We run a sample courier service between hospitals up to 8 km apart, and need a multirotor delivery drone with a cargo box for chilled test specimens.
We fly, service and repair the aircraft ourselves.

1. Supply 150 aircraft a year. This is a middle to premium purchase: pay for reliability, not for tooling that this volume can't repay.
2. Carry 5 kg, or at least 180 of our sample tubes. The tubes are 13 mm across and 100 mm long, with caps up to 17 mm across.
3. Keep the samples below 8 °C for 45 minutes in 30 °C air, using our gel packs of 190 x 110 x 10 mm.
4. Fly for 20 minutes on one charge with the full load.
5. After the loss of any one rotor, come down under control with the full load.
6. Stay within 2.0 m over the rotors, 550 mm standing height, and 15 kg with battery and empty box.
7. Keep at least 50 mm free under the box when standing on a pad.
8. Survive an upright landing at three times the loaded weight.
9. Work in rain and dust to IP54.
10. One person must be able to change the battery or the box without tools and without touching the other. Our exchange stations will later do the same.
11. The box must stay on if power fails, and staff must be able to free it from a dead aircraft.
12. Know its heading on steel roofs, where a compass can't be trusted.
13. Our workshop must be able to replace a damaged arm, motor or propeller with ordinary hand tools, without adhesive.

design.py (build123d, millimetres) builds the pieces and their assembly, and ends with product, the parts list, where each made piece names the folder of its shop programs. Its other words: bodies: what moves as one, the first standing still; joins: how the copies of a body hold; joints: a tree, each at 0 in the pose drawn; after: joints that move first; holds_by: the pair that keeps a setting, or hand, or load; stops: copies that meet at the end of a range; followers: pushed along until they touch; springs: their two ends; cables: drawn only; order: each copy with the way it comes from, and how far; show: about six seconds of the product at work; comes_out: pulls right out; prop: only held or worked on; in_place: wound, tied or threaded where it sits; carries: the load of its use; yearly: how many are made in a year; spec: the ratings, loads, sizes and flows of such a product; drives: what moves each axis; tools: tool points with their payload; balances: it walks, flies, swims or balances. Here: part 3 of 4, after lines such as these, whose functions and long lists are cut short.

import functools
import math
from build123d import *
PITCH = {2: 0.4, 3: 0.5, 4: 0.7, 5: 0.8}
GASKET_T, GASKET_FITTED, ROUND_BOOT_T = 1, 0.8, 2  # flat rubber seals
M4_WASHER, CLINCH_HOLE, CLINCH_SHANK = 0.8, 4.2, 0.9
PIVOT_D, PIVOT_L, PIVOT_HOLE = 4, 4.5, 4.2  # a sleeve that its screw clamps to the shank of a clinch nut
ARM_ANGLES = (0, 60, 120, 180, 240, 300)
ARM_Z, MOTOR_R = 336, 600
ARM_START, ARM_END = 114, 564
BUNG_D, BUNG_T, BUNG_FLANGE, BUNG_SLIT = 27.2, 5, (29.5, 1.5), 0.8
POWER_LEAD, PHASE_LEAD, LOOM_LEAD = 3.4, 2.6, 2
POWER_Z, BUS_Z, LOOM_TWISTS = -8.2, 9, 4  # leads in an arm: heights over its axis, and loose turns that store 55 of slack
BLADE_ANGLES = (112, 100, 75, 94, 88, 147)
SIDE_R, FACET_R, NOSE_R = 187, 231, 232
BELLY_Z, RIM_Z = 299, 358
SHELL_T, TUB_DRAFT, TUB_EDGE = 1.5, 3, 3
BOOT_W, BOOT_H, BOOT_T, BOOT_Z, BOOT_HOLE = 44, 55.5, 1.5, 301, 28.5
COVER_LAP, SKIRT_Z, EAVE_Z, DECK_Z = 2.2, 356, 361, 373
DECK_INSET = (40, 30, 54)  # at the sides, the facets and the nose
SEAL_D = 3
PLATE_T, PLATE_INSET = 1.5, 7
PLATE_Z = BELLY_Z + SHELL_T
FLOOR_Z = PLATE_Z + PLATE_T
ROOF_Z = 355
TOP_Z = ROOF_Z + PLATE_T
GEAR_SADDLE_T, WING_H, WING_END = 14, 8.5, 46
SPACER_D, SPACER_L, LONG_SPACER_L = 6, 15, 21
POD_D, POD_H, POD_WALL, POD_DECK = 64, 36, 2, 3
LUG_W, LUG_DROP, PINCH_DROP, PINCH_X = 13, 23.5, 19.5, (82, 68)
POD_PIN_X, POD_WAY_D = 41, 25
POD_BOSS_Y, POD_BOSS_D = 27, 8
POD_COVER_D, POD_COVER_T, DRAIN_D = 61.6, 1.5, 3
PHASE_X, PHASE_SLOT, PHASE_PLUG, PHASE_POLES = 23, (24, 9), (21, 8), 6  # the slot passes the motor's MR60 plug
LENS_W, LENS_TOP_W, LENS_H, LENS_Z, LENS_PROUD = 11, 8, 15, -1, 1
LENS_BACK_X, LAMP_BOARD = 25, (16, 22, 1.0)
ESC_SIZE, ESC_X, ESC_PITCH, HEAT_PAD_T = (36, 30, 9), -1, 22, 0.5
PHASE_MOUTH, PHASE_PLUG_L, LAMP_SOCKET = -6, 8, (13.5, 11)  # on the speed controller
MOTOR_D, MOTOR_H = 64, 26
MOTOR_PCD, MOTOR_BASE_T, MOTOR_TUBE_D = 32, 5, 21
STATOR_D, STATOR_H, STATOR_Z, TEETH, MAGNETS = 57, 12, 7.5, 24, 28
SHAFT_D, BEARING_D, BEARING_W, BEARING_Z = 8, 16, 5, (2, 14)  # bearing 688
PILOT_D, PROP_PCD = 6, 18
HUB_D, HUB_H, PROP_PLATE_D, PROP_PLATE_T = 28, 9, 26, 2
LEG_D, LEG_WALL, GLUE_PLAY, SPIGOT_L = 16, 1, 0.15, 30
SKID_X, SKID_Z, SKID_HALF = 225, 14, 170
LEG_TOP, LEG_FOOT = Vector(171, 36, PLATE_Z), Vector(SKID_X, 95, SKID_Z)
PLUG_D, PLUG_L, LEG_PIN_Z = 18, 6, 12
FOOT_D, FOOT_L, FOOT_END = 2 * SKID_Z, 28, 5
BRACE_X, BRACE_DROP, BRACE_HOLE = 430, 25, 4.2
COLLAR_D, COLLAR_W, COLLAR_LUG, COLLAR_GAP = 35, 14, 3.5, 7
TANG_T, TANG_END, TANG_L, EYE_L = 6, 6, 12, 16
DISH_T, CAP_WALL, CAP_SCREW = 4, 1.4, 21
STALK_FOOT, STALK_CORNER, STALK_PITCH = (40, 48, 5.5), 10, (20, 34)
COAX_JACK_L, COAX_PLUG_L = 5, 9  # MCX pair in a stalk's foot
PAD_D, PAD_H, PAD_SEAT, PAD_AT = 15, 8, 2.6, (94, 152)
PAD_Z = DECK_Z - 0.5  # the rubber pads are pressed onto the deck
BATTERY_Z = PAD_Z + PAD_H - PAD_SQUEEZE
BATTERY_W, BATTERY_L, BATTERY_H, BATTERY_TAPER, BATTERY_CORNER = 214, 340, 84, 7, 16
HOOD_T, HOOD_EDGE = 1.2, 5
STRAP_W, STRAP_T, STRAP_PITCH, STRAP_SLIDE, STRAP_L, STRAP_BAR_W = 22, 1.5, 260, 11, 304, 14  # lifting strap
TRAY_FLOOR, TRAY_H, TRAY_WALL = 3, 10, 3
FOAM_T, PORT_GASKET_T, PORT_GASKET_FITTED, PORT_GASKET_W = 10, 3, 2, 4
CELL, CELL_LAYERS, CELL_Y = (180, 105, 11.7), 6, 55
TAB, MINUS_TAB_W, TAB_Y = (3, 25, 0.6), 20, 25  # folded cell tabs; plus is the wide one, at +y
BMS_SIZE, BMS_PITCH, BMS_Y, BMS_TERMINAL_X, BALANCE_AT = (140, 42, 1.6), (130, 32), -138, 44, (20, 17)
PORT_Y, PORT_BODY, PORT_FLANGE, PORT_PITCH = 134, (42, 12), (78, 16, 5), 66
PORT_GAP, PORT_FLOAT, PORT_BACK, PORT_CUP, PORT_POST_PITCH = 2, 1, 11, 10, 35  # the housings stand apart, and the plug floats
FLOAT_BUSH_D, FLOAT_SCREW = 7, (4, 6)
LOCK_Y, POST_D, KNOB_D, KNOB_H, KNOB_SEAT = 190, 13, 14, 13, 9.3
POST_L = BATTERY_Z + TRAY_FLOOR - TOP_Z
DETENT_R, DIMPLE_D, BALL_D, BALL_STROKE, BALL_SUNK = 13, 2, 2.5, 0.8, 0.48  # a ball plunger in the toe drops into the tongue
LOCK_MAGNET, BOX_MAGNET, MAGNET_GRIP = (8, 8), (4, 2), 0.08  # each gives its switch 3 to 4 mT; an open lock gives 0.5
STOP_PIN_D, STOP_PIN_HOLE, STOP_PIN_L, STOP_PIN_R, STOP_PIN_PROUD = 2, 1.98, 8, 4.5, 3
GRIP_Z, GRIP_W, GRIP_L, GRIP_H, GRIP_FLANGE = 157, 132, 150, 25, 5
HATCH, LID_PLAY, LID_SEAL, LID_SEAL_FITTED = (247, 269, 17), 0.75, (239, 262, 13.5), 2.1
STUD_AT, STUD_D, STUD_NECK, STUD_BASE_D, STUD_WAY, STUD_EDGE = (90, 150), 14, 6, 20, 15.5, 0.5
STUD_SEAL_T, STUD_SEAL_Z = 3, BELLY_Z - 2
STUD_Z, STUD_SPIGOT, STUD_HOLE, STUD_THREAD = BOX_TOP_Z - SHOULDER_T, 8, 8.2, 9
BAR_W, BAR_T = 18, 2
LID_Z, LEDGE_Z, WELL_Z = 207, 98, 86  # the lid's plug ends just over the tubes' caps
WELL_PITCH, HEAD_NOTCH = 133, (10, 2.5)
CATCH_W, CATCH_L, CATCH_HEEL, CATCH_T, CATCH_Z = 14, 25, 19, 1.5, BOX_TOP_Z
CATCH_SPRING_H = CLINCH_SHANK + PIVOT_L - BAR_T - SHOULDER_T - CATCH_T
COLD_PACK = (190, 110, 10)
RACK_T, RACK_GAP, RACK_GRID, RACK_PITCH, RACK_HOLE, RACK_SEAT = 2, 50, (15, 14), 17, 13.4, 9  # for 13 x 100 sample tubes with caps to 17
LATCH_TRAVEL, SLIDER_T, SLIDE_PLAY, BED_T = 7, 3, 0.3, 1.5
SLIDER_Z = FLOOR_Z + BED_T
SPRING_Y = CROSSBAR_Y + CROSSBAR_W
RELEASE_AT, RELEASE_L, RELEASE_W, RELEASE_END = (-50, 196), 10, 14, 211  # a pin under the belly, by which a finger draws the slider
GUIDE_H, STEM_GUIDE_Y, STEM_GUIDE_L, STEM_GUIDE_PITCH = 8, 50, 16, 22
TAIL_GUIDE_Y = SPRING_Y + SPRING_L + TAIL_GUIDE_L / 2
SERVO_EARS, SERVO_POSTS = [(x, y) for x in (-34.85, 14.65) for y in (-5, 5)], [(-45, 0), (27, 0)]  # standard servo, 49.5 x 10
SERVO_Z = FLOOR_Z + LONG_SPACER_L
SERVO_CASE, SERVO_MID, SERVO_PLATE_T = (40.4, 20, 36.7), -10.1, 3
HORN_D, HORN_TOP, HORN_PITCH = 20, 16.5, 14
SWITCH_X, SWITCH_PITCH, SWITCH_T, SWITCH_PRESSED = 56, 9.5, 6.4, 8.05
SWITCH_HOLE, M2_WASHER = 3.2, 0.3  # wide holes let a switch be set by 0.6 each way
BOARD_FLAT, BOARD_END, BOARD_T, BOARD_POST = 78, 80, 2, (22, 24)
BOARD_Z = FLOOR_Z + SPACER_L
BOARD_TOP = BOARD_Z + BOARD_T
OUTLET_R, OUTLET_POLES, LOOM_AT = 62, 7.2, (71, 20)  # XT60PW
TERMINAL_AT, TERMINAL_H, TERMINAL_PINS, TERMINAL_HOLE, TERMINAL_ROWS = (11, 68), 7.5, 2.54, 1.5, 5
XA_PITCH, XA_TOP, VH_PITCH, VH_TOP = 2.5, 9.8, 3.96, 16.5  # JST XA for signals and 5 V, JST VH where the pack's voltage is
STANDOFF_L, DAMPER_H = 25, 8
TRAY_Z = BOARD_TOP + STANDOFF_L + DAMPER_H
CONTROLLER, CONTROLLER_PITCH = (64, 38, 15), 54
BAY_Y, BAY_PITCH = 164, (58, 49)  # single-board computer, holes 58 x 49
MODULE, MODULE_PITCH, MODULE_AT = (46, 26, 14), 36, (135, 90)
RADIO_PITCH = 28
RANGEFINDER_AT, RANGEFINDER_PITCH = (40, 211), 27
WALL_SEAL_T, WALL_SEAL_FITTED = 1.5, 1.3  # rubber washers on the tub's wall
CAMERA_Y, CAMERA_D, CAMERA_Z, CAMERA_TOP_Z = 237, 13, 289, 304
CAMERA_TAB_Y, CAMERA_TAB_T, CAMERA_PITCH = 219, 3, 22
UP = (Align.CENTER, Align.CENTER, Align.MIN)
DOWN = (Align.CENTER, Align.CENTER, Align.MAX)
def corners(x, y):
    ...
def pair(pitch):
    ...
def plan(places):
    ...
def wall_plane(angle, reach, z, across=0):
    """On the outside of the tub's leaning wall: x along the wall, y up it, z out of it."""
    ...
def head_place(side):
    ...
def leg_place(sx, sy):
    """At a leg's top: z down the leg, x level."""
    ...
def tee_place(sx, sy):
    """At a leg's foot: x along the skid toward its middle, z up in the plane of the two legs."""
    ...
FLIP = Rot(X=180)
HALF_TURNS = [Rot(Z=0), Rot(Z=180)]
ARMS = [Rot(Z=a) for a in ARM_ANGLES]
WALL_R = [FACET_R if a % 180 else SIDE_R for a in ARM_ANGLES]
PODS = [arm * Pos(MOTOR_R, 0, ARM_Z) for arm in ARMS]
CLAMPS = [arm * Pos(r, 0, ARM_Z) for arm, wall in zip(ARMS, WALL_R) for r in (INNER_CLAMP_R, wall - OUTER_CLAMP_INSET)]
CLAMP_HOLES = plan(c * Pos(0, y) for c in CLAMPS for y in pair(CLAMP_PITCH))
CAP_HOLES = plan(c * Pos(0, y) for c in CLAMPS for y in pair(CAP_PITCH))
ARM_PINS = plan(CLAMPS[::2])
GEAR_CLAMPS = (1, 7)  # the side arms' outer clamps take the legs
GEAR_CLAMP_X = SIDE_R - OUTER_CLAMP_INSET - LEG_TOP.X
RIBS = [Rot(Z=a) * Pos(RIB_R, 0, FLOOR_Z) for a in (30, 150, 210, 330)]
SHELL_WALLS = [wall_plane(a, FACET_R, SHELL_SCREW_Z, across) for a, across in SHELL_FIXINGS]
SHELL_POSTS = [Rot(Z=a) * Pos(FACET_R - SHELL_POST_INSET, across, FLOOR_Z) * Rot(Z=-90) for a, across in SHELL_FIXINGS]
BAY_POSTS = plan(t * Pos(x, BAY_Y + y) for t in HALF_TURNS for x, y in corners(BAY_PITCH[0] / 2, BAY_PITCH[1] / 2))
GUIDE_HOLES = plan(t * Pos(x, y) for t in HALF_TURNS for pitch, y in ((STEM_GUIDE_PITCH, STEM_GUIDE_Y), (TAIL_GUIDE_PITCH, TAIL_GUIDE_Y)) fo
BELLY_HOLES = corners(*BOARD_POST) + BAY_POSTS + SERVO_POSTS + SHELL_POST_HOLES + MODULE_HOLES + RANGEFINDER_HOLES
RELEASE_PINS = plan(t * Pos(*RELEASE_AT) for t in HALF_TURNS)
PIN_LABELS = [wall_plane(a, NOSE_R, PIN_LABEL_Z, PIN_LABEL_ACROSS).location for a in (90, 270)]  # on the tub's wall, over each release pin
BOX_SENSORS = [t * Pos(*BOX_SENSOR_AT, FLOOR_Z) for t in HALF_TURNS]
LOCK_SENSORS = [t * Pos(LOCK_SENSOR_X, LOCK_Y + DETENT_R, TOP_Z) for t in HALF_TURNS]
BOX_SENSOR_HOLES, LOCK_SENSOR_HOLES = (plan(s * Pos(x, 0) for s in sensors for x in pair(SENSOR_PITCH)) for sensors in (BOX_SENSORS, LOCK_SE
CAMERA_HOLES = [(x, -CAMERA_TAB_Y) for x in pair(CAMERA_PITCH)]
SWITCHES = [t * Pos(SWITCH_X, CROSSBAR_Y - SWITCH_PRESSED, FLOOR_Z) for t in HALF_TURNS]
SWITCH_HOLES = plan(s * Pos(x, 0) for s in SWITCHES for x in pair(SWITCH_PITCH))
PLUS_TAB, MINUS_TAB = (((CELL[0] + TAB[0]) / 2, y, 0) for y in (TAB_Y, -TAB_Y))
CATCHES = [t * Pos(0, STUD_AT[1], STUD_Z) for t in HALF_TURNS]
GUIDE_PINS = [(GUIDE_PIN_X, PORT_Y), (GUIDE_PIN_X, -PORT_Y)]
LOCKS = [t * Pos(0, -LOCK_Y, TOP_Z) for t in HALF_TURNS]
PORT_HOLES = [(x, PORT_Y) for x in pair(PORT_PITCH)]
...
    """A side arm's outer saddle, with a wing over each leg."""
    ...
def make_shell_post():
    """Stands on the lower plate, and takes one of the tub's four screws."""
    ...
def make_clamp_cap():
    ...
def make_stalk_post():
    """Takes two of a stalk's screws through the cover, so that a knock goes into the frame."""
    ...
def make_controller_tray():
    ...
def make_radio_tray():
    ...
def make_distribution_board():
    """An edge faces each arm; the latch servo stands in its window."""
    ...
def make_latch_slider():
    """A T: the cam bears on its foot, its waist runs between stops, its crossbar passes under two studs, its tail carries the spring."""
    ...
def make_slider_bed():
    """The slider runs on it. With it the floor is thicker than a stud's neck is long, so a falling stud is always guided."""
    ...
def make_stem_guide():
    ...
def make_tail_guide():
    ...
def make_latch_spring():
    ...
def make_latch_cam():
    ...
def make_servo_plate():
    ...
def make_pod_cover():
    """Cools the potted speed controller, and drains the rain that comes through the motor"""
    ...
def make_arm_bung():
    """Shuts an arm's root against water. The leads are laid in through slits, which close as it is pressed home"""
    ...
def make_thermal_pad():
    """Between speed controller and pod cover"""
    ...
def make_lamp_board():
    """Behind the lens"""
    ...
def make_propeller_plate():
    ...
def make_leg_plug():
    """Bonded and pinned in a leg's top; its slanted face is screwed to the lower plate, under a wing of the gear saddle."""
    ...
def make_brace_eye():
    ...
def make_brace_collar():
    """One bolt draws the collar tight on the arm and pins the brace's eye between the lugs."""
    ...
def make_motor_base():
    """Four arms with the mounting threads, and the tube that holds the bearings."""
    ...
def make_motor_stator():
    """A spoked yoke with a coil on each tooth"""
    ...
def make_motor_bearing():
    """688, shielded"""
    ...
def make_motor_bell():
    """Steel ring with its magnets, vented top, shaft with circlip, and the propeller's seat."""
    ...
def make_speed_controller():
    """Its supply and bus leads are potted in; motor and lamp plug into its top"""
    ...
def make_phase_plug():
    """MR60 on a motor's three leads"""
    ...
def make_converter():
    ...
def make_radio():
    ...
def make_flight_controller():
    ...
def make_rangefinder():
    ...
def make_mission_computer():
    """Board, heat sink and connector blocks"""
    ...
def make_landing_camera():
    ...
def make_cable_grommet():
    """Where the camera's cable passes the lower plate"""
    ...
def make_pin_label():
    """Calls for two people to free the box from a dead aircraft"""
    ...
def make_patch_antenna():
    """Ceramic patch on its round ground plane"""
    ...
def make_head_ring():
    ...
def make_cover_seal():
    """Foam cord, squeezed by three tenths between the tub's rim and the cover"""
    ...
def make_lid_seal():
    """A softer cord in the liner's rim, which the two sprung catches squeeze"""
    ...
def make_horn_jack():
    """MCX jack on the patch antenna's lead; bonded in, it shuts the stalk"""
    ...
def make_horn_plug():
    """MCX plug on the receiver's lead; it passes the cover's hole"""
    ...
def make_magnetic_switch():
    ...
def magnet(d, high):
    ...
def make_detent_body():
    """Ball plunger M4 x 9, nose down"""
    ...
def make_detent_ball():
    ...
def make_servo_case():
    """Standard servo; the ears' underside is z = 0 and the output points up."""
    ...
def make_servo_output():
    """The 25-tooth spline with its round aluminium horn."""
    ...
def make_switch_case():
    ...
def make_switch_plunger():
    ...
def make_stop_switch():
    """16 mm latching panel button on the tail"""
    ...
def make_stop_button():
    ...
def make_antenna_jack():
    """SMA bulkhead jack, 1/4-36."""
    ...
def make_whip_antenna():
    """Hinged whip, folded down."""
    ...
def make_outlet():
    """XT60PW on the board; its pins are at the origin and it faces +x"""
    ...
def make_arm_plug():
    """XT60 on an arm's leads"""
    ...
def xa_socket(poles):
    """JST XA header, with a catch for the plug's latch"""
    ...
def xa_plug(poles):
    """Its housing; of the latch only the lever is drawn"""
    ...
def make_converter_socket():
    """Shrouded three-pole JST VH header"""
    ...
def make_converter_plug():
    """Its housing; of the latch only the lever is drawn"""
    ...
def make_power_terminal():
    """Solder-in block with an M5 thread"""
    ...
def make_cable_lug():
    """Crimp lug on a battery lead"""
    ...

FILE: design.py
def port_half(below, above, hole):
    """A flanged half of the battery's blade connector"""
    with BuildPart() as half:
        extrude(rounded(0, *PORT_FLANGE[:2], 4), amount=PORT_FLANGE[2])
        extrude(rounded(-below, *PORT_BODY, 3), amount=below + above)
        with GridLocations(PORT_PITCH, 0, 2, 1):
            Hole(hole / 2)
    return half.part


def make_battery_plug():
    """Floats on two soft bushes; its posts draw it into line before the blades meet"""
    face = BATTERY_Z - PORT_GAP - TOP_Z
    with BuildPart() as plug:
        add(port_half(12, face, FLOAT_BUSH_D))
        with Locations((0, 0, face)):
            with GridLocations(3.5, 0, 8, 1):
                Box(1.2, 7, PORT_GAP + 7, align=UP)
            with GridLocations(PORT_POST_PITCH, 0, 2, 1):
                Cylinder(4 / 2, PORT_GAP + 7.5, align=UP)
                with Locations((0, 0, PORT_GAP + 7.5)):
                    Cone(4 / 2, 0.8, 2.5, align=UP)
    return plug.part


def make_battery_socket():
    """Its ways are deep enough for all that the pads give; two solder cups stand on its back"""
    with BuildPart() as socket:
        add(port_half(TRAY_FLOOR, PORT_BACK, 3))
        with Locations((0, 0, -TRAY_FLOOR)):
            with GridLocations(3.5, 0, 8, 1):
                Box(1.3, 7.4, PORT_GAP + 7.5, align=UP, mode=Mode.SUBTRACT)
            with GridLocations(PORT_POST_PITCH, 0, 2, 1):
                Cylinder(4.1 / 2, PORT_GAP + 10.5, align=UP, mode=Mode.SUBTRACT)
        with Locations((0, 0, PORT_BACK)), GridLocations(2 * TERMINAL_AT[0], 0, 2, 1):
            add(tube(7, 4.5, PORT_CUP))
    return socket.part


def make_cell():
    """Lithium pouch cell; its tabs leave at half its thickness"""
    with BuildPart() as cell:
        extrude(rounded(0, *CELL[:2], 6), amount=CELL[2] / 2, both=True)
        chamfer(cell.edges().group_by(Axis.Z)[0] + cell.edges().group_by(Axis.Z)[-1], 1)
        for place, width in ((PLUS_TAB, TAB[1]), (MINUS_TAB, MINUS_TAB_W)):
            with Locations(place):
                Box(TAB[0], width, TAB[2])
    return cell.part


def make_management_board():
    """Switching transistors under a heat plate between two M5 terminals, and the balance connectors"""
    with BuildPart() as board:
        extrude(rounded(0, *BMS_SIZE[:2], 3), amount=BMS_SIZE[2])
        with GridLocations(*BMS_PITCH, 2, 2):
            Hole(3.2 / 2)
        with Locations((0, 0, BMS_SIZE[2])):
            Box(70, 24, 8, align=UP)
            with GridLocations(2 * BMS_TERMINAL_X, 0, 2, 1):
                add(make_power_terminal())
            with Locations(*corners(*BALANCE_AT)[:2]):
                Box(22, 6, 7, align=UP)
    return board.part


def make_battery_pad():
    """Rubber foot 15 x 8, standing on the deck."""
    with BuildPart() as pad:
        Cone(PAD_D / 2, 12.5 / 2, PAD_H, align=UP)
        fillet(pad.edges().group_by(Axis.Z)[-1], 0.9)
        with Locations((0, 0, PAD_H)):
            CounterBoreHole(3.3 / 2, 6.8 / 2, PAD_H - PAD_SEAT)
    return pad.part


def make_cold_pack():
    """Gel pack"""
    with BuildPart() as pack:
        extrude(rounded(0, *COLD_PACK[:2], 12), amount=COLD_PACK[2])
        fillet(pack.edges().group_by(Axis.Z)[-1], 4)
    return pack.part


def make_damper():
    """Silicone bobbin, M3 stud below and M3 thread above"""
    with BuildPart() as damper:
        Cylinder(8 / 2, DAMPER_H, align=UP)
        Cylinder(3 / 2, 5, align=DOWN)
        with Locations((0, 0, DAMPER_H)):
            Hole(3 / 2, 4.5)
    return damper.part


# ---------------------------------------------------------------- standard parts

@functools.cache
def button_screw(d, length):
    """ISO 7380."""
    head, high = 1.9 * d, 0.55 * d
    with BuildPart() as screw:
        with BuildSketch(Plane.XZ):
            with BuildLine():
                Polyline((0.42 * d, high), (0, high), (0, -length), (0.38 * d, -length), (d / 2, 0.12 * d - length), (d / 2, 0), (head / 2, 0), (head / 2, 0.15 * high))
                RadiusArc((head / 2, 0.15 * high), (0.42 * d, high), -1.1 * d)
            make_face()
        revolve(axis=Axis.Z)
        with BuildSketch(Plane.XY.offset(high)):
            RegularPolygon({3: 2, 4: 2.5, 5: 3}[d] / 2, 6, major_radius=False)
        extrude(amount=-0.35 * d, mode=Mode.SUBTRACT)
    return screw.part


@functools.cache
def cap_screw(d, length):
    """ISO 4762."""
    head, key = {2: (3.8, 1.5), 3: (5.5, 2.5), 4: (7, 3)}[d]
    with BuildPart() as screw:
        Cylinder(head / 2, d, align=UP)
        Cylinder(d / 2, length, align=DOWN)
        chamfer(screw.edges().group_by(Axis.Z)[0] + screw.edges().group_by(Axis.Z)[-1], 0.1 * d)
        with BuildSketch(Plane.XY.offset(d)):
            RegularPolygon(key / 2, 6, major_radius=False)
        extrude(amount=-0.55 * d, mode=Mode.SUBTRACT)
    return screw.part


def make_tapping_screw():
    with BuildPart() as screw:
        with BuildSketch(Plane.XZ):
            Polygon((0, -9.5), (0.2, -9.5), (1.1, -7.74), (1.1, 0), (2.1, 0), (2.1, 1.06), (1.4, 1.83), (0, 1.83), align=None)
        revolve(axis=Axis.Z)
        with Locations((0, 0, 1.83)), PolarLocations(0, 2, 0, 180):
            Box(2.2, 0.5, 1, align=DOWN, mode=Mode.SUBTRACT)
    return screw.part


def shoulder_screw(d, length, size, thread, neck, head, high):
    """It seats on z = 0; neck and thread lie below."""
    with BuildPart() as screw:
        with BuildSketch(Plane.XZ):
            Polygon((0, -thread), (0.4 * size, -thread), (size / 2, 0.1 * size - thread), (size / 2, -neck), (0.375 * size, -neck), (0.375 * size, 0), (d / 2, 0),
                    (d / 2, length), (head / 2, length), (head / 2, length + high - 0.4), (head / 2 - 0.4, length + high), (0, length + high), align=None)
        revolve(axis=Axis.Z)
        with BuildSketch(Plane.XY.offset(length + high)):
            RegularPolygon(d / 4, 6, major_radius=False)
        extrude(amount=-high / 2, mode=Mode.SUBTRACT)
    return screw.part


def make_shoulder_screw():
    return shoulder_screw(5, 10, 4, 8, 2, 9, 4)


def make_plug_screw():
    return shoulder_screw(*FLOAT_SCREW, 3, 7, 1.5, 7, 3)


def make_clinch_nut():
    with BuildPart() as piece:
        Cylinder(6.3 / 2, 1.5, align=UP)
        Cylinder(CLINCH_HOLE / 2, CLINCH_SHANK, align=DOWN)
        Hole(3 / 2)
    return piece.part


@functools.cache
def nut(d, flats, high, collar=0):
    with BuildPart() as piece:
        with BuildSketch():
            RegularPolygon(flats / 2, 6, major_radius=False)
        extrude(amount=high)
        if collar:
            with Locations((0, 0, high)):
                Cone(0.47 * flats, 0.4 * flats, collar, align=UP)
        Hole(d / 2)
    return piece.part


def make_standoff():
    with BuildPart() as standoff:
        with BuildSketch():
            RegularPolygon(5.5 / 2, 6, major_radius=False)
        extrude(amount=STANDOFF_L)
        Cylinder(3 / 2, 6, align=DOWN)
        with Locations((0, 0, STANDOFF_L)):
            Hole(3 / 2, 6)
    return standoff.part


def make_stop_pin():
    with BuildPart() as pin:
        Cylinder(STOP_PIN_D / 2, STOP_PIN_L, align=UP)
        chamfer(pin.edges().filter_by(GeomType.CIRCLE), 0.2)
    return pin.part


# ---------------------------------------------------------------- assembly

def on(z, places, turn=Location()):
    return [Pos(x, y, z) * turn for x, y in places]


def within(frames, places):
    return [frame * place for frame in frames for place in places]


def copies(piece, places):
    return [place * piece for place in places]


QUARTERS = corners(1, 1)
MOTORS = within(PODS, [Pos(0, 0, POD_H / 2)])
BELLS = [motor * Rot(Z=blade - arm) for motor, arm, blade in zip(MOTORS, ARM_ANGLES, BLADE_ANGLES)]
HUBS = within(BELLS, [Pos(0, 0, MOTOR_H)])
POD_COVERS = within(PODS, [Pos(0, 0, -POD_H / 2)])
HEADS = [head_place(1), head_place(-1)]
LEGS = [leg_place(*quarter) for quarter in QUARTERS]
BRACES = within(HALF_TURNS, [Plane((BRACE_X, 0, ARM_Z - BRACE_DROP), x_dir=(0, 1, 0), z_dir=BRACE_RUN).location])
BRACE_GRIP = COLLAR_GAP / 2 + COLLAR_LUG
SERVO = Pos(0, 0, SERVO_Z) * FLIP
CAM_Z = SERVO_Z - HORN_TOP - SLIDER_T
RADIOS = on(BOARD_Z + PLATE_T, [(0, BAY_Y + y) for y in pair(RADIO_PITCH)])
MODULES = on(FLOOR_Z, corners(*MODULE_AT))
CELL_Z = BATTERY_Z + TRAY_FLOOR
CELLS = [Pos(0, y, CELL_Z + (layer + 0.5) * CELL[2]) * Rot(X=180 * (layer % 2)) for layer in range(CELL_LAYERS) for y in pair(2 * CELL_Y)]  # every second layer is turned over
BMS_Z = CELL_Z + SPACER_L + BMS_SIZE[2]
LUGS = within(TERMINALS + [Pos(side * BMS_TERMINAL_X, BMS_Y, BMS_Z) * Rot(Z=-90 * side) for side in (1, -1)], [Pos(0, 0, TERMINAL_H)])
STRAP_PINS = on(BATTERY_Z + BATTERY_H - HOOD_T, [(0, y) for y in pair(STRAP_PITCH)])
PIVOT_SEAT = Pos(0, 0, CLINCH_SHANK - BAR_T)
PIVOT_TOP = PIVOT_SEAT * Pos(0, 0, PIVOT_L)
DETENTS = within(LOCKS, [Pos(0, DETENT_R, POST_L)])
CONTROLLERS = within(POD_COVERS, [Pos(ESC_X, 0, POD_COVER_T + HEAT_PAD_T)])
LAMP_PLUGS = within(CONTROLLERS, [Pos(*LAMP_SOCKET, ESC_SIZE[2] - 1)])
ON_SEAL = Pos(0, 0, WALL_SEAL_FITTED)
HORN_JACKS = within(STALK_FEET, [Pos(0, 0, GASKET_FITTED)])
WHIPS, SHELL_SCREWS = ([wall.location for wall in walls] for walls in (WHIP_WALLS, SHELL_WALLS))
ROOF_FALL = (DECK_Z - EAVE_Z) / (DECK_INSET[2] + COVER_LAP)
UNDER_ROOF = Pos(0, LOCK_Y, DECK_Z - SHELL_T - (LOCK_Y - NOSE_R + DECK_INSET[2]) * ROOF_FALL) * Rot(X=180 - math.degrees(math.atan(ROOF_FALL)))

if __name__ == "__main__":
    spacer, radio, converter = tube(SPACER_D, 3, SPACER_L), make_radio(), make_converter()
    assembly = Compound(children=[
        Pos(0, 0, PLATE_Z) * make_lower_plate(),  # Lower plate-1
        Pos(0, 0, ROOF_Z) * make_upper_plate(),  # Upper plate-1
        Location() * make_body_tub(),  # Body tub-1
        Location() * make_top_cover(),  # Top cover-1
        Pos(0, 0, RIM_Z + SEAL_D / 2 - 0.05) * make_cover_seal(),  # Cover seal-1
        *copies(make_clamp_saddle(), [clamp for k, clamp in enumerate(CLAMPS) if k not in GEAR_CLAMPS]),  # Clamp saddle
        *copies(make_gear_saddle(), [CLAMPS[k] * Pos(-GEAR_CLAMP_X, 0) for k in GEAR_CLAMPS]),  # Gear saddle
        *copies(make_frame_rib(), within(RIBS, [Plane.YZ.offset(-PLATE_T / 2).location])),  # Frame rib
        *copies(make_clamp_cap(), CLAMPS),  # Clamp cap
        *copies(button_screw(3, 8), on(PLATE_Z, CLAMP_HOLES, FLIP)),  # Saddle screw
        *copies(cap_screw(3, 25), on(ROOF_Z, CLAMP_HOLES)),  # Clamp screw

        *copies(button_screw(3, 6), on(ROOF_Z, ARM_PINS)),  # Arm pin screw
        *copies(button_screw(3, 6), on(TOP_Z, CAP_HOLES)),  # Plate screw
        *copies(button_screw(3, 8), on(PLATE_Z, BELLY_HOLES, FLIP)),  # Belly screw
        *copies(make_shell_post(), SHELL_POSTS),  # Shell post
        *copies(tube(8, 3, WALL_SEAL_T), within(SHELL_SCREWS, [ON_SEAL * FLIP])),  # Shell washer
        *copies(button_screw(3, 8), within(SHELL_SCREWS, [ON_SEAL])),  # Shell screw
        *copies(make_arm_boot(), [wall_plane(a, r, ARM_Z).offset(-SHELL_T - BOOT_T).location for a, r in zip(ARM_ANGLES, WALL_R)]),  # Arm boot

        *copies(make_arm(), within(ARMS, [Pos(ARM_START, 0, ARM_Z)])),  # Arm
        *copies(make_arm_bung(), within(ARMS, [Pos(ARM_START, 0, ARM_Z) * Plane.YZ.location])),  # Arm bung
        *copies(make_motor_pod(), PODS),  # Motor pod
        *copies(cap_screw(3, 12), within(PODS, [Pos(-x, -LUG_W / 2, -PINCH_DROP) * Rot(X=90) for x in PINCH_X])),  # Pinch screw
        *copies(button_screw(3, 5), within(MOTORS, [Pos(-POD_PIN_X, 0)])),  # Pod pin screw
        *copies(make_pod_cover(), POD_COVERS),  # Pod cover
        *copies(button_screw(3, 8), within(POD_COVERS, [Pos(0, y) * FLIP for y in pair(2 * POD_BOSS_Y)])),  # Pod cover screw
        *copies(make_thermal_pad(), within(POD_COVERS, [Pos(ESC_X, 0, POD_COVER_T)])),  # Thermal pad
        *copies(make_speed_controller(), CONTROLLERS),  # Speed controller
        *copies(make_phase_plug(), CONTROLLERS),  # Phase plug
        *copies(xa_plug(2), LAMP_PLUGS),  # Lamp plug
        *copies(button_screw(3, 6), within(POD_COVERS, [Pos(ESC_X, y) * FLIP for y in pair(ESC_PITCH)])),  # Speed controller screw
        *copies(make_lamp_lens(), PODS),  # Lamp lens
        *copies(make_lamp_board(), within(PODS, [Pos(LENS_BACK_X - LAMP_BOARD[2], 0, LENS_Z) * Plane.YZ.location])),  # Lamp board
        *copies(make_motor_base(), MOTORS),  # Motor base
        *copies(make_motor_stator(), MOTORS),  # Motor stator
        *copies(make_motor_bearing(), within(MOTORS, [Pos(0, 0, z) for z in BEARING_Z])),  # Motor bearing
        *copies(make_motor_bell(), BELLS),  # Motor bell
        *copies(button_screw(4, 8), within(MOTORS, [Rot(Z=a) * Pos(MOTOR_PCD / 2, 0, -POD_DECK) * FLIP for a in range(45, 360, 90)])),  # Motor screw
        *copies(make_clockwise_propeller(), HUBS[::2]),  # Clockwise propeller
        *copies(make_anticlockwise_propeller(), HUBS[1::2]),  # Anticlockwise propeller
        *copies(make_propeller_plate(), within(HUBS, [Pos(0, 0, HUB_H)])),  # Propeller plate
        *copies(cap_screw(3, 16), within(HUBS, [Pos(x, 0, HUB_H + PROP_PLATE_T) for x in pair(PROP_PCD)])),  # Propeller screw

        *copies(make_leg_plug(), LEGS),  # Leg plug
        *copies(cap_screw(4, 20), on(FLOOR_Z + WING_H, corners(LEG_TOP.X, LEG_TOP.Y))),  # Leg screw
        *copies(button_screw(3, 5), within(LEGS, [LEG_PIN * Pos(0, 0, LEG_D / 2)])),  # Leg pin screw
        *copies(make_leg(), within(LEGS, [Pos(0, 0, PLUG_L)])),  # Leg
        *copies(make_leg_tee(), [tee_place(*quarter) for quarter in QUARTERS]),  # Leg tee
        *copies(make_skid(), within(HALF_TURNS, [Pos(SKID_X, SKID_HALF, SKID_Z) * Rot(X=90)])),  # Skid
        *copies(make_foot(), [Pos(sx * SKID_X, sy * (SKID_HALF + FOOT_END - FOOT_L), SKID_Z) * Rot(X=-90 * sy) for sx, sy in QUARTERS]),  # Foot
        *copies(make_brace_tee(), within(BRACES, [Pos(0, 0, BRACE_RUN.length) * FLIP])),  # Brace tee
        *copies(make_brace(), within(BRACES, [Pos(0, 0, EYE_L)])),  # Brace
        *copies(make_brace_eye(), BRACES),  # Brace eye
        *copies(make_brace_collar(), within(HALF_TURNS, [Pos(BRACE_X, 0, ARM_Z)])),  # Brace collar
        *copies(cap_screw(4, 20), within(BRACES, [Rot(Y=-90) * Pos(0, 0, BRACE_GRIP)])),  # Brace bolt
        *copies(nut(4, 7, 3.2, 1.8), within(BRACES, [Rot(Y=90) * Pos(0, 0, BRACE_GRIP)])),  # Brace nut

        *copies(make_slider_bed(), within(HALF_TURNS, [Pos(0, 0, FLOOR_Z)])),  # Slider bed
        *copies(make_latch_slider(), within(HALF_TURNS, [Pos(0, 0, SLIDER_Z)])),  # Latch slider
        *copies(tube(SPACER_D, 3, RELEASE_L), on(SLIDER_Z - RELEASE_L, RELEASE_PINS)),  # Release pin
        *copies(button_screw(3, 10), on(SLIDER_Z + SLIDER_T, RELEASE_PINS)),  # Release screw
        *copies(make_latch_spring(), within(HALF_TURNS, [Pos(0, SPRING_Y, SLIDER_Z + SLIDER_T / 2) * Rot(X=-90)])),  # Latch spring
        *copies(make_stem_guide(), within(HALF_TURNS, [Pos(0, STEM_GUIDE_Y, SLIDER_Z)])),  # Stem guide
        *copies(make_tail_guide(), within(HALF_TURNS, [Pos(0, TAIL_GUIDE_Y, SLIDER_Z)])),  # Tail guide
        *copies(button_screw(3, 10), on(PLATE_Z, GUIDE_HOLES, FLIP)),  # Guide screw
        *copies(make_magnetic_switch(), BOX_SENSORS + LOCK_SENSORS),  # Magnetic switch
        *copies(button_screw(3, 6), on(PLATE_Z, BOX_SENSOR_HOLES, FLIP) + on(ROOF_Z, LOCK_SENSOR_HOLES, FLIP)),  # Sensor screw
        *copies(make_switch_case(), SWITCHES),  # Latch switch
        *copies(make_switch_plunger(), SWITCHES),  # Latch switch plunger
        *copies(tube(5, 2.2, M2_WASHER), on(PLATE_Z, SWITCH_HOLES, FLIP)),  # Switch washer
        *copies(cap_screw(2, 12), on(PLATE_Z - M2_WASHER, SWITCH_HOLES, FLIP)),  # Switch screw
        *copies(nut(2, 4, 1.6), on(FLOOR_Z + SWITCH_T, SWITCH_HOLES)),  # Switch nut
        *copies(tube(SPACER_D, 3, LONG_SPACER_L), on(FLOOR_Z, SERVO_POSTS)),  # Servo spacer
        Pos(0, 0, SERVO_Z) * make_servo_plate(),  # Servo plate-1
        *copies(button_screw(3, 8), on(SERVO_Z + SERVO_PLATE_T, SERVO_POSTS)),  # Servo plate screw
        SERVO * make_servo_case(),  # Servo case-1
        SERVO * make_servo_output(),  # Servo output-1
        *copies(button_screw(3, 6), within([SERVO], on(2.5, SERVO_EARS))),  # Servo screw
        Pos(0, 0, CAM_Z) * make_latch_cam(),  # Latch cam-1
        *copies(button_screw(3, 6), [Pos(x, 0, CAM_Z) * FLIP for x in pair(HORN_PITCH)]),  # Cam screw

        *copies(spacer, on(FLOOR_Z, corners(*BOARD_POST) + BAY_POSTS)),  # Board spacer
        Pos(0, 0, BOARD_Z) * make_distribution_board(),  # Distribution board-1
        *copies(make_outlet(), OUTLETS),  # Arm outlet
        *copies(make_arm_plug(), OUTLETS),  # Arm plug
        *copies(xa_socket(3), LOOM_SOCKETS),  # Loom socket
        *copies(xa_plug(3), LOOM_SOCKETS),  # Loom plug
        STOP_SOCKET * xa_socket(2),  # Stop socket-1
        STOP_SOCKET * xa_plug(2),  # Stop plug-1
        *copies(xa_socket(6), SIGNAL_SOCKETS),  # Signal socket
        *copies(xa_plug(6), SIGNAL_SOCKETS),  # Signal plug
        *copies(make_converter_socket(), CONVERTER_SOCKETS),  # Converter socket
        *copies(make_converter_plug(), CONVERTER_SOCKETS),  # Converter plug
        *copies(make_power_terminal(), TERMINALS),  # Power terminal
        *copies(make_cable_lug(), LUGS),  # Cable lug
        *copies(tube(10, 5.3, 0.5), within(LUGS, [Pos(0, 0, 1.5)])),  # Terminal washer
        *copies(button_screw(5, 8), within(LUGS, [Pos(0, 0, 2)])),  # Terminal screw
        *copies(make_standoff(), on(BOARD_TOP, corners(*BOARD_POST))),  # Standoff
        *copies(make_damper(), on(TRAY_Z - DAMPER_H, corners(*BOARD_POST))),  # Damper
        Pos(0, 0, TRAY_Z) * make_controller_tray(),  # Controller tray-1
        *copies(button_screw(3, 5), on(TRAY_Z + PLATE_T, corners(*BOARD_POST))),  # Damper screw
        Pos(0, 0, TRAY_Z + PLATE_T) * make_flight_controller(),  # Flight controller-1
        *copies(button_screw(3, 6), [Pos(x, 0, TRAY_Z) * FLIP for x in pair(CONTROLLER_PITCH)]),  # Flight controller screw
        Pos(0, -BAY_Y, BOARD_Z) * make_mission_computer(),  # Mission computer-1
        Pos(0, BAY_Y, BOARD_Z) * make_radio_tray(),  # Radio tray-1
        *copies(button_screw(3, 6), on(BOARD_Z + PLATE_T, BAY_POSTS[:4]) + on(BOARD_Z + 1.6, BAY_POSTS[4:])),  # Bay screw
        RADIOS[0] * radio,  # Mobile modem-1
        RADIOS[1] * radio,  # Satellite receiver-1
        *copies(button_screw(3, 6), within(RADIOS, [Pos(x, 0, -PLATE_T) * FLIP for x in pair(MODULE_PITCH)])),  # Radio screw
        MODULES[0] * converter,  # Servo converter-1
        MODULES[1] * radio,  # Data radio-1
        *copies(converter, MODULES[2:]),  # Avionics converter
        Pos(*RANGEFINDER_AT, FLOOR_Z) * make_rangefinder(),  # Rangefinder-1
        Pos(0, -CAMERA_Y, CAMERA_Z) * make_camera_pod(),  # Camera pod-1
        Pos(0, -CAMERA_Y, CAMERA_Z) * make_landing_camera(),  # Landing camera-1
        Pos(0, -CAMERA_TAB_Y, FLOOR_Z) * make_cable_grommet(),  # Cable grommet-1
        *copies(button_screw(3, 12), on(BELLY_Z - CAMERA_TAB_T, CAMERA_HOLES, FLIP)),  # Camera screw
        *copies(nut(3, 5.5, 2.4, 1.6), on(FLOOR_Z, CAMERA_HOLES)),  # Camera nut
        BUTTON_SEAT * FLIP * tube(19, 16, WALL_SEAL_T),  # Stop switch seal-1
        BUTTON_SEAT * make_stop_switch(),  # Stop switch-1
        BUTTON_SEAT * make_stop_button(),  # Stop button-1
        BUTTON_WALL.offset(-SHELL_T - 3).location * nut(16, 18, 3),  # Stop switch nut-1
        *copies(make_antenna_jack(), WHIPS),  # Antenna jack
        *copies(tube(11, 6.4, WALL_SEAL_T), within(WHIPS, [ON_SEAL * FLIP])),  # Antenna seal
        *copies(nut(6.35, 8, 2), within(WHIPS, [ON_SEAL])),  # Antenna jack nut
        *copies(make_whip_antenna(), WHIPS),  # Whip antenna
        *copies(make_pin_label(), PIN_LABELS),  # Pin label

        *copies(make_stalk_gasket(), within(STALK_FEET, [Pos(0, 0, GASKET_FITTED - GASKET_T)])),  # Stalk gasket
        Location() * make_right_stalk(),  # Right stalk-1
        Location() * make_left_stalk(),  # Left stalk-1
        *copies(button_screw(3, 12), within(STALK_FEET, on(STALK_FOOT[2], STALK_SCREWS))),  # Stalk screw
        *copies(make_horn_jack(), HORN_JACKS),  # Horn jack
        *copies(make_horn_plug(), HORN_JACKS),  # Horn plug
        *copies(make_stalk_post(), STALK_POSTS),  # Stalk post
        *copies(make_patch_antenna(), within(HEADS, [Pos(0, 0, DISH_T)])),  # Patch antenna
        *copies(make_head_ring(), within(HEADS, [Pos(0, 0, DISH_T - 0.55)])),  # Head ring
        *copies(make_antenna_cap(), within(HEADS, [Pos(0, 0, DISH_T)])),  # Antenna cap
        *copies(make_tapping_screw(), within(HEADS, [Pos(c, c) * FLIP for c in pair(2 * CAP_SCREW)])),  # Antenna cap screw

        *copies(spacer, on(TOP_Z, corners(*PAD_AT))),  # Deck spacer
        *copies(make_guide_pin(), on(TOP_Z, GUIDE_PINS)),  # Guide pin
        *copies(make_lock_post(), LOCKS),  # Lock post
        *copies(button_screw(3, 8), on(ROOF_Z, POST_HOLES, FLIP)),  # Post screw
        *copies(make_stop_pin(), within(LOCKS, [Pos(0, -STOP_PIN_R, z) for z in (-STOP_PIN_PROUD, POST_L + STOP_PIN_PROUD - STOP_PIN_L)])),  # Stop pin
        *copies(make_lock_knob(), within(LOCKS, [Pos(0, 0, POST_L)])),  # Lock knob
        *copies(make_detent_body(), DETENTS),  # Detent body
        *copies(make_detent_ball(), within(DETENTS, [Pos(0, 0, BALL_D / 2 - BALL_SUNK)])),  # Detent ball
        *copies(magnet(*LOCK_MAGNET), within(LOCKS, [Pos(0, -DETENT_R, POST_L)])),  # Lock magnet
        *copies(tube(10, 5.3, 0.7), within(LOCKS, [Pos(0, 0, POST_L + KNOB_SEAT)])),  # Wave washer
        *copies(make_shoulder_screw(), within(LOCKS, [Pos(0, 0, POST_L)])),  # Shoulder screw
        *copies(make_battery_pad(), on(PAD_Z, corners(*PAD_AT))),  # Battery pad
        *copies(button_screw(3, 10), on(PAD_Z + PAD_SEAT, corners(*PAD_AT))),  # Pad screw
        Pos(0, PORT_Y, TOP_Z) * make_battery_plug(),  # Battery plug-1
        *copies(tube(FLOAT_BUSH_D, FLOAT_SCREW[0], FLOAT_SCREW[1] - M4_WASHER), on(TOP_Z, PORT_HOLES)),  # Plug bush
        *copies(tube(9, 4.3, M4_WASHER), on(TOP_Z + FLOAT_SCREW[1] - M4_WASHER, PORT_HOLES)),  # Plug washer
        *copies(make_plug_screw(), on(TOP_Z, PORT_HOLES)),  # Plug screw
        *copies(nut(3, 5.5, 2.4, 1.6), on(ROOF_Z, PORT_HOLES, FLIP)),  # Plug nut
        Pos(0, PORT_Y, BATTERY_Z - PORT_GASKET_FITTED) * make_port_gasket(),  # Port gasket-1
        *copies(make_pin_boot(), on(DECK_Z - SHELL_T, GUIDE_PINS, FLIP)),  # Pin boot
        *copies(make_post_boot(), within(HALF_TURNS, [UNDER_ROOF]) + on(BELLY_Z + 0.2, [RANGEFINDER_AT], FLIP)),  # Post boot

        Pos(0, 0, BATTERY_Z) * make_battery_tray(),  # Battery tray-1
        Pos(0, 0, BATTERY_Z) * make_battery_hood(),  # Battery hood-1
        Pos(0, 0, BATTERY_Z + BATTERY_H + SLIDE_PLAY) * make_battery_strap(),  # Battery strap-1
        Pos(0, 0, BATTERY_Z + BATTERY_H - HOOD_T - BAR_T) * make_strap_bar(),  # Strap bar-1
        *copies(make_clinch_nut(), within(STRAP_PINS + CATCHES, [Pos(0, 0, -BAR_T) * FLIP])),  # Clinch nut
        *copies(tube(PIVOT_D, 3.1, PIVOT_L), within(STRAP_PINS + CATCHES, [PIVOT_SEAT])),  # Pivot sleeve
        *copies(tube(9, 3.2, M4_WASHER), within(STRAP_PINS, [PIVOT_TOP])),  # Strap washer
        *copies(button_screw(3, 8), within(STRAP_PINS, [PIVOT_TOP * Pos(0, 0, M4_WASHER)]) + within(CATCHES, [PIVOT_TOP])),  # Pivot screw
        *copies(make_cell(), CELLS),  # Cell
        Pos(0, 0, CELL_Z + CELL_LAYERS * CELL[2]) * make_cell_pad(),  # Cell pad-1
        Pos(0, PORT_Y, CELL_Z) * make_battery_socket(),  # Battery socket-1
        *copies(spacer, on(CELL_Z, BMS_POSTS)),  # Battery spacer
        *copies(button_screw(3, 8), on(BATTERY_Z, PORT_HOLES + BMS_POSTS, FLIP)),  # Tray screw
        Pos(0, BMS_Y, CELL_Z + SPACER_L) * make_management_board(),  # Management board-1
        *copies(button_screw(3, 6), on(CELL_Z + SPACER_L + BMS_SIZE[2], BMS_POSTS)),  # Management board screw

        Location() * make_box_tub(),  # Box tub-1
        Location() * make_box_shoulder(),  # Box shoulder-1
        Location() * make_seam_bond(),  # Seam bond-1
        *copies(make_box_grip(), within(HALF_TURNS, [Pos(GRIP_X, 0, GRIP_Z) * Rot(Y=BOX_LEAN) * Plane.YZ.location])),  # Box grip
        *copies(make_box_stud(), on(STUD_Z, corners(*STUD_AT))),  # Box stud
        *copies(make_stud_seal(), on(STUD_SEAL_Z, corners(*STUD_AT))),  # Stud seal
        *copies(make_stud_bar(), within(HALF_TURNS, [Pos(0, STUD_AT[1], STUD_Z - BAR_T)])),  # Stud bar
        *copies(magnet(*BOX_MAGNET), on(STUD_Z - BAR_T, plan(BOX_SENSORS))),  # Box magnet
        *copies(button_screw(3, 10), on(STUD_Z - BAR_T, corners(*STUD_AT), FLIP)),  # Stud screw
        Location() * make_box_liner(),  # Box liner-1
        *copies(make_cold_pack(), [Pos(0, y, WELL_Z) for y in pair(WELL_PITCH)]),  # Cold pack
        Pos(0, 0, LEDGE_Z) * make_rack_floor(),  # Rack floor-1
        Pos(0, 0, LEDGE_Z + RACK_T + RACK_GAP) * make_rack_plate(),  # Rack plate-1
        *copies(tube(SPACER_D, 3, RACK_GAP), on(LEDGE_Z + RACK_T, RACK_POSTS)),  # Rack spacer
        *copies(button_screw(3, 8), on(LEDGE_Z, RACK_POSTS, FLIP) + on(LEDGE_Z + 2 * RACK_T + RACK_GAP, RACK_POSTS)),  # Rack screw
        Pos(0, 0, STUD_Z - LID_SEAL_FITTED + SEAL_D / 2 - 0.05) * make_lid_seal(),  # Lid seal-1
        Pos(0, 0, LID_Z) * make_lid_plug(),  # Lid plug-1
        Pos(0, 0, STUD_Z) * make_box_lid(),  # Box lid-1
        *copies(make_lid_catch(), within(CATCHES, [Pos(0, 0, CATCH_Z - STUD_Z)])),  # Lid catch
        *copies(tube(9, 4.3, CATCH_SPRING_H), on(CATCH_Z + CATCH_T, plan(CATCHES))),  # Catch washer
    ])


# ---------------------------------------------------------------- product

X, Y, Z = [1, 0, 0], [0, 1, 0], [0, 0, 1]
LEFT, FRONT, BELOW = [-1, 0, 0], [0, -1, 0], [0, 0, -1]
ROTORS = [f"{side} rotor" for side in ("right", "rear right", "rear left", "left", "front left", "front right")]
PROPELLERS = [f"{hand} propeller-{n}" for n in (1, 2, 3) for hand in ("Clockwise", "Anticlockwise")]
STALKS = ["Right stalk-1", "Left stalk-1"]
SLIDERS, LOCK_NAMES = ["rear slider", "front slider"], ["front battery lock", "rear battery lock"]
DETENT_NAMES, CATCH_NAMES = ["front detent", "rear detent"], ["rear lid catch", "front lid catch"]
MOTOR = "brushless outrunner motor 5712, 170 KV, 44.4 V, 30 A, 24 slots and 28 poles"
PLUNGER = "ball plunger M4 x 9, slot, stainless, 4 to 9 N"
SERVO_UNIT = "hobby servo standard 60 g, digital, 180 deg, 2 N m, with round aluminium horn"
SWITCH = "sealed gold-contact microswitch 20 x 10 x 6.4, 0.1 A 30 V"
BUTTON = "latching stop button 16 mm, red, normally open gold contact, 60 V DC 1 A, IP65"
BLACK, WHITE, ORANGE = "black anodised", "white plastic", "#f4621c plastic"


def each(name, count, batch=0):
    """The names of a piece's copies: count of them, from that batch of count."""
    return [f"{name}-{batch * count + n + 1}" for n in range(count)]


def point(place, *at):
    return list((place * Pos(*at)).position)


def way(place, direction):
    return list(((place * Pos(*direction)).position - place.position).normalized())


def put(names, direction=Z, travel=80, **more):
    return {"put": [names] if isinstance(names, str) else names, "from": direction, "travel": travel, **more}


def group(name, first, *steps):
    return {"group": name, "steps": [{"put": [first]}, *steps]}


def made(material, finish, *names):
    return {name: {"folder": name.lower().replace(" ", "_"), "material": material, "finish": finish} for name in names}


def standard(size, *names, finish="blackened steel"):
    return {name: {"bought": size, "material": "stainless steel 304", "finish": finish} for name in names}


def unit(name, material, finish, grams, threads=None):
    return {"bought": name, "material": material, "finish": finish, "grams": grams, **({"threads": threads} if threads else {})}


def threads(d, start, end, places=((0, 0),), male=False, pitch=None):
    return [{"male": male, "d": d, "pitch": pitch or PITCH[d], "from": [x, y, start], "to": [x, y, end]} for x, y in places]


def across(pitch):
    return [(x, 0) for x in pair(pitch)]


def spacers(length, *names):
    return {name: unit(f"aluminium round spacer M3 x {length}, threaded, outside 6", "aluminium", "plain aluminium", round(0.06 * length, 1), threads(3, 0, length)) for name in names}


def carbon_tube(d, wall, length):
    grams = round(math.pi * (d - wall) * wall * length * 0.00155)
    return unit(f"roll-wrapped carbon tube {d} x {d - 2 * wall}, ground, 120 GPa, cut to {length}", "carbon fibre laminate", "black plastic", grams)


def arm_steps(k):
    """One arm is built aside, then slid in through its boot. The controller's leads go through pod and tube with their plugs on."""
    n, out, back = k + 1, way(ARMS[k], X), way(ARMS[k], LEFT)
    collar = [put(f"Brace collar-{k // 3 + 1}", back, 360)] if k % 3 == 0 else []
    return [
        group(f"lamp {n}", f"Lamp lens-{n}", put(f"Lamp board-{n}", back, 20)),
        group(f"pod cover {n}", f"Pod cover-{n}", put(f"Thermal pad-{n}"), put(f"Speed controller-{n}"), put(each("Speed controller screw", 2, k), BELOW),
              {"put": [f"Phase plug-{n}"], "path": [[7.5 * c for c in out], [0, 0, 30]]}, put(f"Lamp plug-{n}")),
        group(f"arm {n}", f"Motor pod-{n}",
              put([f"Motor base-{n}", f"Motor stator-{n}", *each("Motor bearing", 2, k), f"Motor bell-{n}"]), put(each("Motor screw", 4, k), BELOW),
              {"put": [f"@lamp {n}"], "path": [[8 * c for c in back], [0, 0, -50]]},
              put(f"@pod cover {n}", BELOW), put(each("Pod cover screw", 2, k), BELOW),
              put(f"Arm-{n}", back), put(f"Pod pin screw-{n}"), put(each("Pinch screw", 2, k), way(ARMS[k], FRONT)), *collar, put(f"Arm bung-{n}", back)),
        put(f"@arm {n}", out, 160)]


def gear_steps(side, quarters):
    """One side's legs, brace and skid are bonded in a jig, then screwed to the frame."""
    n, up_brace, steps = side + 1, way(BRACES[side], BELOW), []
    for q in quarters:
        along, up_leg = [0, QUARTERS[q][1], 0], way(LEGS[q], BELOW)
        steps += [put(f"Leg tee-{q + 1}", along, 120), put(f"Foot-{q + 1}", along), put(f"Leg-{q + 1}", up_leg, 40), put(f"Leg plug-{q + 1}", up_leg, 40),
                  put(f"Leg pin screw-{q + 1}", way(LEGS[q] * LEG_PIN, Z), 20)]
    return [group(f"gear {n}", f"Skid-{n}", put(f"Brace tee-{n}", Y, 220), *steps, put(f"Brace-{n}", up_brace), put(f"Brace eye-{n}", up_brace)),
            put(f"@gear {n}", BELOW), put([f"Leg screw-{q + 1}" for q in quarters])]


def horn_steps(k):
    n, up, foot = k + 1, way(HEADS[k], Z), way(STALK_FEET[k], Z)
    return [group(f"horn {n}", STALKS[k], put([f"Patch antenna-{n}", f"Head ring-{n}"], up), put(f"Antenna cap-{n}", up),
                  put(each("Antenna cap screw", 2, k), way(HEADS[k], BELOW), 15), *[put(f"Horn {part}-{n}", way(STALK_FEET[k], BELOW), 20) for part in ("jack", "plug")]),
            put(f"Stalk gasket-{n}", foot), put(f"@horn {n}", foot), put(each("Stalk screw", 4, k), foot, 20)]

def cable(d, colour, *stations, place=Location(), body="frame"):
    """Each station is a point and the way the cable runs there, both in the frame of place."""
    return {"d": d, "finish": f"{colour} rubber", "through": [[body, point(place, *at), way(place, along)] for at, along in stations]}


def through_arm(y, z):
    """Stations of a lead that passes the bung at y, z and winds loosely along the tube."""
    start, end, steps = ARM_START + 50, ARM_END - 50, 3 * LOOM_TWISTS
    rate = 2 * math.pi * LOOM_TWISTS / (end - start)
    turns = [Pos(start + (end - start) * n / steps, 0, ARM_Z) * Rot(X=120 * n) for n in range(1, steps)]
    return [((ARM_START - BUNG_FLANGE[1], y, ARM_Z + z), X), ((ARM_START + 20, y, ARM_Z + z), X),
            *[(point(turn, 0, y, z), way(turn, (1, -rate * z, rate * y))) for turn in turns], ((ARM_END - 25, y, ARM_Z + z), X)]


def arm_cables(k):
    arm, esc_end = ARMS[k], MOTOR_R + ESC_X - ESC_SIZE[0] / 2
    esc_top = POD_COVER_T + HEAT_PAD_T + ESC_SIZE[2] - POD_H / 2
    loom_x, loom_y, _ = (arm.inverse() * LOOM_SOCKETS[k]).position
    power = [cable(POWER_LEAD, colour, ((OUTLET_R + 25.5, y, BOARD_TOP + 4.1), X), *through_arm(y, POWER_Z), ((esc_end, y, ARM_Z + esc_top - 2.5), X), place=arm)
             for colour, y in zip(("black", "red"), pair(OUTLET_POLES))]
    bus = cable(LOOM_LEAD, "yellow", ((loom_x, loom_y, PLUG_TOP), Z), ((loom_x + 12, 0.75 * loom_y, ARM_Z + 6), [1, -loom_y / 40, 0.1]),
                *through_arm(0, BUS_Z), ((esc_end, 0, ARM_Z + esc_top - 2), X), place=arm)
    plug_x, plug_z, deck = ESC_X + PHASE_MOUTH + PHASE_PLUG_L, esc_top + PHASE_PLUG[1] / 2, POD_H / 2 - POD_DECK - 1.6
    phases = [cable(PHASE_LEAD, "black", ((plug_x, y, plug_z), X), ((plug_x + 8, y, (plug_z + deck) / 2), Z), ((plug_x, y, deck), LEFT), ((7 - PHASE_X, y, deck), LEFT),
                    ((-PHASE_X - 3.5, y, POD_H / 2 + STATOR_Z - 1.5), Z), place=PODS[k]) for y in (-PHASE_POLES, 0, PHASE_POLES)]
    lamp = cable(LOOM_LEAD, "green", (point(PODS[k].inverse() * LAMP_PLUGS[k], 0, 0, XA_TOP), Z), ((10, 18, 9), [-0.3, 1, 0]), ((11, 25, 1), [0.5, 0, -1]), ((19, 16, -7), [0.4, -1, 0]),
                 ((20, -12, -8), [-0.2, -1, 0]), ((15, -20, -1), [-0.4, 0, 1]), ((14, -11, 6), Y), ((LENS_BACK_X - LAMP_BOARD[2], 0, LENS_Z + 7), X), place=PODS[k])
    return [*power, bus, lamp, *phases]


def coaxes(side):
    """From a patch antenna to the jack in its foot; from the plug, by a loop of slack under the ridge, through the upper plate to the receiver."""
    path, jack = stalk_path(side), HORN_JACKS[side < 0]
    return [cable(1.8, "grey", *[(tuple(path @ s), tuple(-(path % s))) for s in (1, 0.75, 0.5, 0.3, 0.15)], (point(jack, 0, 0, COAX_JACK_L), way(jack, BELOW))),
            cable(2.5, "grey", (point(jack, 0, 0, -COAX_PLUG_L), way(jack, BELOW)), ((side * 139, -2, 364), [-side, -0.3, 0]), ((side * 132, -12, 364), FRONT),
                  ((side * 132, -45, 364), FRONT), ((side * 124, -53, 367), [-side, 0, 0.4]), ((side * 117, -45, 371), Y), ((side * 122, 24, 368), [0, 1, -0.1]),
                  ((side * 126, 90, 352), [-side * 0.3, 1, -0.5]), ((side * 104, 118, 322), [-side * 0.8, 0.6, -0.6]), ((side * 72, 132, 315), [-side * 0.8, 0.6, 0]),
                  ((side * 46, 165, 324), [-side * 0.5, 1, 0]), ((side * MODULE[0] / 2, BAY_Y + RADIO_PITCH / 2, RADIO_Z), [-side, 0, 0]))]


def converter_leads(k, sx, sy, *colours):
    """Fused plus, ground and, from an avionics converter, its 5 V; they pass the window of a rib."""
    leads, window = [], (Pos(0, 0, 28) * RIBS[0]).position
    for colour, d in zip(colours, (-VH_PITCH, 0, VH_PITCH)):
        x, y, z = point(CONVERTER_SOCKETS[k], d, 0, VH_TOP)
        out = sx * d
        leads.append(cable(2, colour, ((x, y, z), Z), ((x + sx * 6, y + sy * 8, z + 10), [sx, sy, 0]), ((sx * (window.X + out / 2), sy * (window.Y - out), window.Z), [sx, sy * 0.5, -0.7]),
                           ((sx * (MODULE_AT[0] - 14 + out), sy * (MODULE_AT[1] - MODULE[1] / 2), MODULE_Z), [0, sy, 0])))
    return leads


def battery_cables():
    """Copper straps join each cell's plus to the next one's minus: down the front stack, across, and up the rear stack.
    The last plus goes to the socket; the first minus goes there through the management board."""
    series, lead = CELLS[-2::-2] + CELLS[1::2], functools.partial(cable, body="battery")
    (_, minus_y, top), (_, plus_y, _) = point(series[0], *MINUS_TAB), point(series[-1], *PLUS_TAB)
    side_x, cup_x, cup_z, low = CELL[0] / 2 + TAB[0] + 3, TERMINAL_AT[0], CELL_Z + PORT_BACK + PORT_CUP, CELL_Z + 2 * CELL[2]
    lug_in, lug_out = (point(lug, 0, 18.5, 4) for lug in LUGS[2:])
    to_cup = lambda s: [((s * side_x, CELL[1], top), Y), ((s * 68, PORT_Y, top), [-s, 0, 0]), ((s * 40, PORT_Y, top), [-s, 0, 0]), ((s * cup_x, PORT_Y, cup_z), BELOW)]
    straps = [(point(a, *PLUS_TAB), point(b, *MINUS_TAB)) for a, b in zip(series, series[1:])]
    return [*[lead(1.5, "grey", *[(end, tuple(Vector(b) - Vector(a))) for end in (a, b)]) for a, b in straps],
            lead(6, "red", ((side_x, plus_y, top), Y), *to_cup(1)),
            lead(6, "black", ((side_x, minus_y, top), FRONT), ((side_x, -CELL[1], top - 10), [0, -1, -0.3]), (lug_in, LEFT)),
            lead(6, "black", (lug_out, LEFT), ((-side_x, -CELL[1], top - 10), [0, 1, 0.3]), ((-side_x, minus_y, top), Y), *to_cup(-1)),
            # a balance and thermistor loom from each stack, and the bus to the socket
            *[lead(3, "white", ((side_x - 1.5, y, z), FRONT), ((side_x - 1.5, 4 - CELL[1], z), FRONT), ((82, BMS_Y + 25, z + 4), [-1, 0, 0.4]),
                   ((x + 13, BMS_Y + 19, BMS_Z + 21), LEFT), ((x, BMS_Y + BALANCE_AT[1], BMS_Z + 7), BELOW))
              for x, y, z in ((BALANCE_AT[0], minus_y, low), (-BALANCE_AT[0], CELL_Y + TAB_Y, low + CELL[2]))],
            lead(2, "yellow", ((-55, BMS_Y + 14, BMS_Z), Z), ((-64, BMS_Y + 20, BMS_Z + 8), [-1, 0.3, 0]), ((-side_x, -CELL[1], low + 4), Y), ((-side_x, CELL[1], low + 4), Y),
                 ((-60, PORT_Y - 14, low + 4), X), ((-12, PORT_Y - 12, low + 4), X), ((0, PORT_Y, CELL_Z + PORT_BACK), BELOW))]


PLUG_TOP, MODULE_Z, RADIO_Z = BOARD_TOP + XA_TOP, FLOOR_Z + 9, BOARD_Z + PLATE_T + 9
CONTROLLER_Z, CONTROLLER_X, CONTROLLER_Y = TRAY_Z + 9, CONTROLLER[0] / 2, CONTROLLER[1] / 2
SADDLES = [f"Gear saddle-{GEAR_CLAMPS.index(k) + 1}" if k in GEAR_CLAMPS else f"Clamp saddle-{k + 1 - sum(gear < k for gear in GEAR_CLAMPS)}" for k in range(12)]
HEADERS, HOUSINGS = ([copy for name, count in (("Loom", 7), ("Stop", 1), ("Signal", 2), ("Converter", 3)) for copy in each(f"{name} {half}", count)] for half in ("socket", "plug"))

product = {
    "name": "Six-rotor delivery drone with cargo box",
    "yearly": 150,
    "pieces": {
        **made("aluminium 7075-T6", BLACK, "Lower plate", "Upper plate", "Frame rib", "Propeller plate", "Controller tray", "Radio tray"),
        **made("aluminium 7075-T6", "grey anodised", "Latch slider", "Servo plate", "Box stud"),
        **made("aluminium 6061-T6", "grey anodised", "Stud bar", "Strap bar"),
        **made("aluminium 6061-T6", BLACK, "Clamp saddle", "Gear saddle", "Clamp cap", "Motor pod", "Pod cover", "Leg plug", "Brace eye", "Brace collar",
               "Lock post", "Guide pin", "Stalk post", "Shell post"),
        **made("ABS", "#b9bbc2 paint", "Body tub"),
        **made("ASA", WHITE, "Top cover"),
        **made("ABS V0", "white paint", "Battery hood"),
        **made("ABS V0", WHITE, "Battery tray"),
        **made("ASA", ORANGE, "Box tub", "Box shoulder", "Box grip", "Box lid"),
        **made("resin", WHITE, "Right stalk", "Left stalk", "Antenna cap", "Camera pod"),
        **made("PC", "#35f090 plastic", "Lamp lens"),
        **made("ASA", "black plastic", "Leg tee", "Brace tee"),
        **made("acetal (POM)", WHITE, "Stem guide", "Tail guide", "Latch cam", "Slider bed", "Lock knob"),
        **made("PP", WHITE, "Rack plate", "Rack floor", "Battery strap"),
        **made("rubber EPDM", "black rubber", "Arm boot", "Arm bung", "Pin boot", "Post boot", "Foot"),
        **made("silicone", "light grey rubber", "Thermal pad", "Stalk gasket"),
        **made("foam", "light grey foam", "Box liner", "Lid plug", "Cell pad", "Port gasket", "Stud seal"),
        **made("stainless steel 304", "stainless steel", "Latch spring", "Lid catch"),
        **made("FR4", "green plastic", "Distribution board", "Lamp board"),
        **standard("ISO7380 M3x5", "Pod pin screw", "Damper screw"),
        **standard("ISO7380 M3x6", "Arm pin screw", "Plate screw", "Speed controller screw", "Servo screw", "Cam screw", "Flight controller screw",
                   "Bay screw", "Radio screw", "Sensor screw", "Management board screw"),
        **standard("ISO7380 M3x8", "Pod cover screw", "Servo plate screw", "Post screw", "Tray screw", "Rack screw"),
        **standard("ISO7380 M3x5", "Leg pin screw", finish="stainless steel"),
        **standard("ISO7380 M3x8", "Saddle screw", "Belly screw", "Shell screw", "Pivot screw", finish="stainless steel"),
        **standard("ISO7380 M3x10", "Guide screw", "Release screw", "Pad screw", "Stud screw", finish="stainless steel"),
        **standard("ISO7380 M3x12", "Camera screw", "Stalk screw", finish="stainless steel"),
        **standard("ISO7380 M4x8", "Motor screw"),
        **standard("ISO7380 M5x8", "Terminal screw"),
        **standard("ISO4762 M2x12", "Switch screw"),
        **standard("ISO4762 M3x12", "Pinch screw"),
        **standard("ISO4762 M3x16", "Propeller screw"),
        **standard("ISO4762 M3x25", "Clamp screw"),
        **standard("ISO4762 M4x20", "Brace bolt", "Leg screw"),
        **standard("TAPPING 2.2x9.5", "Antenna cap screw", finish="stainless steel"),
        **standard("ISO7089 M2", "Switch washer"),
        **standard("ISO7089 M4", "Plug washer"),
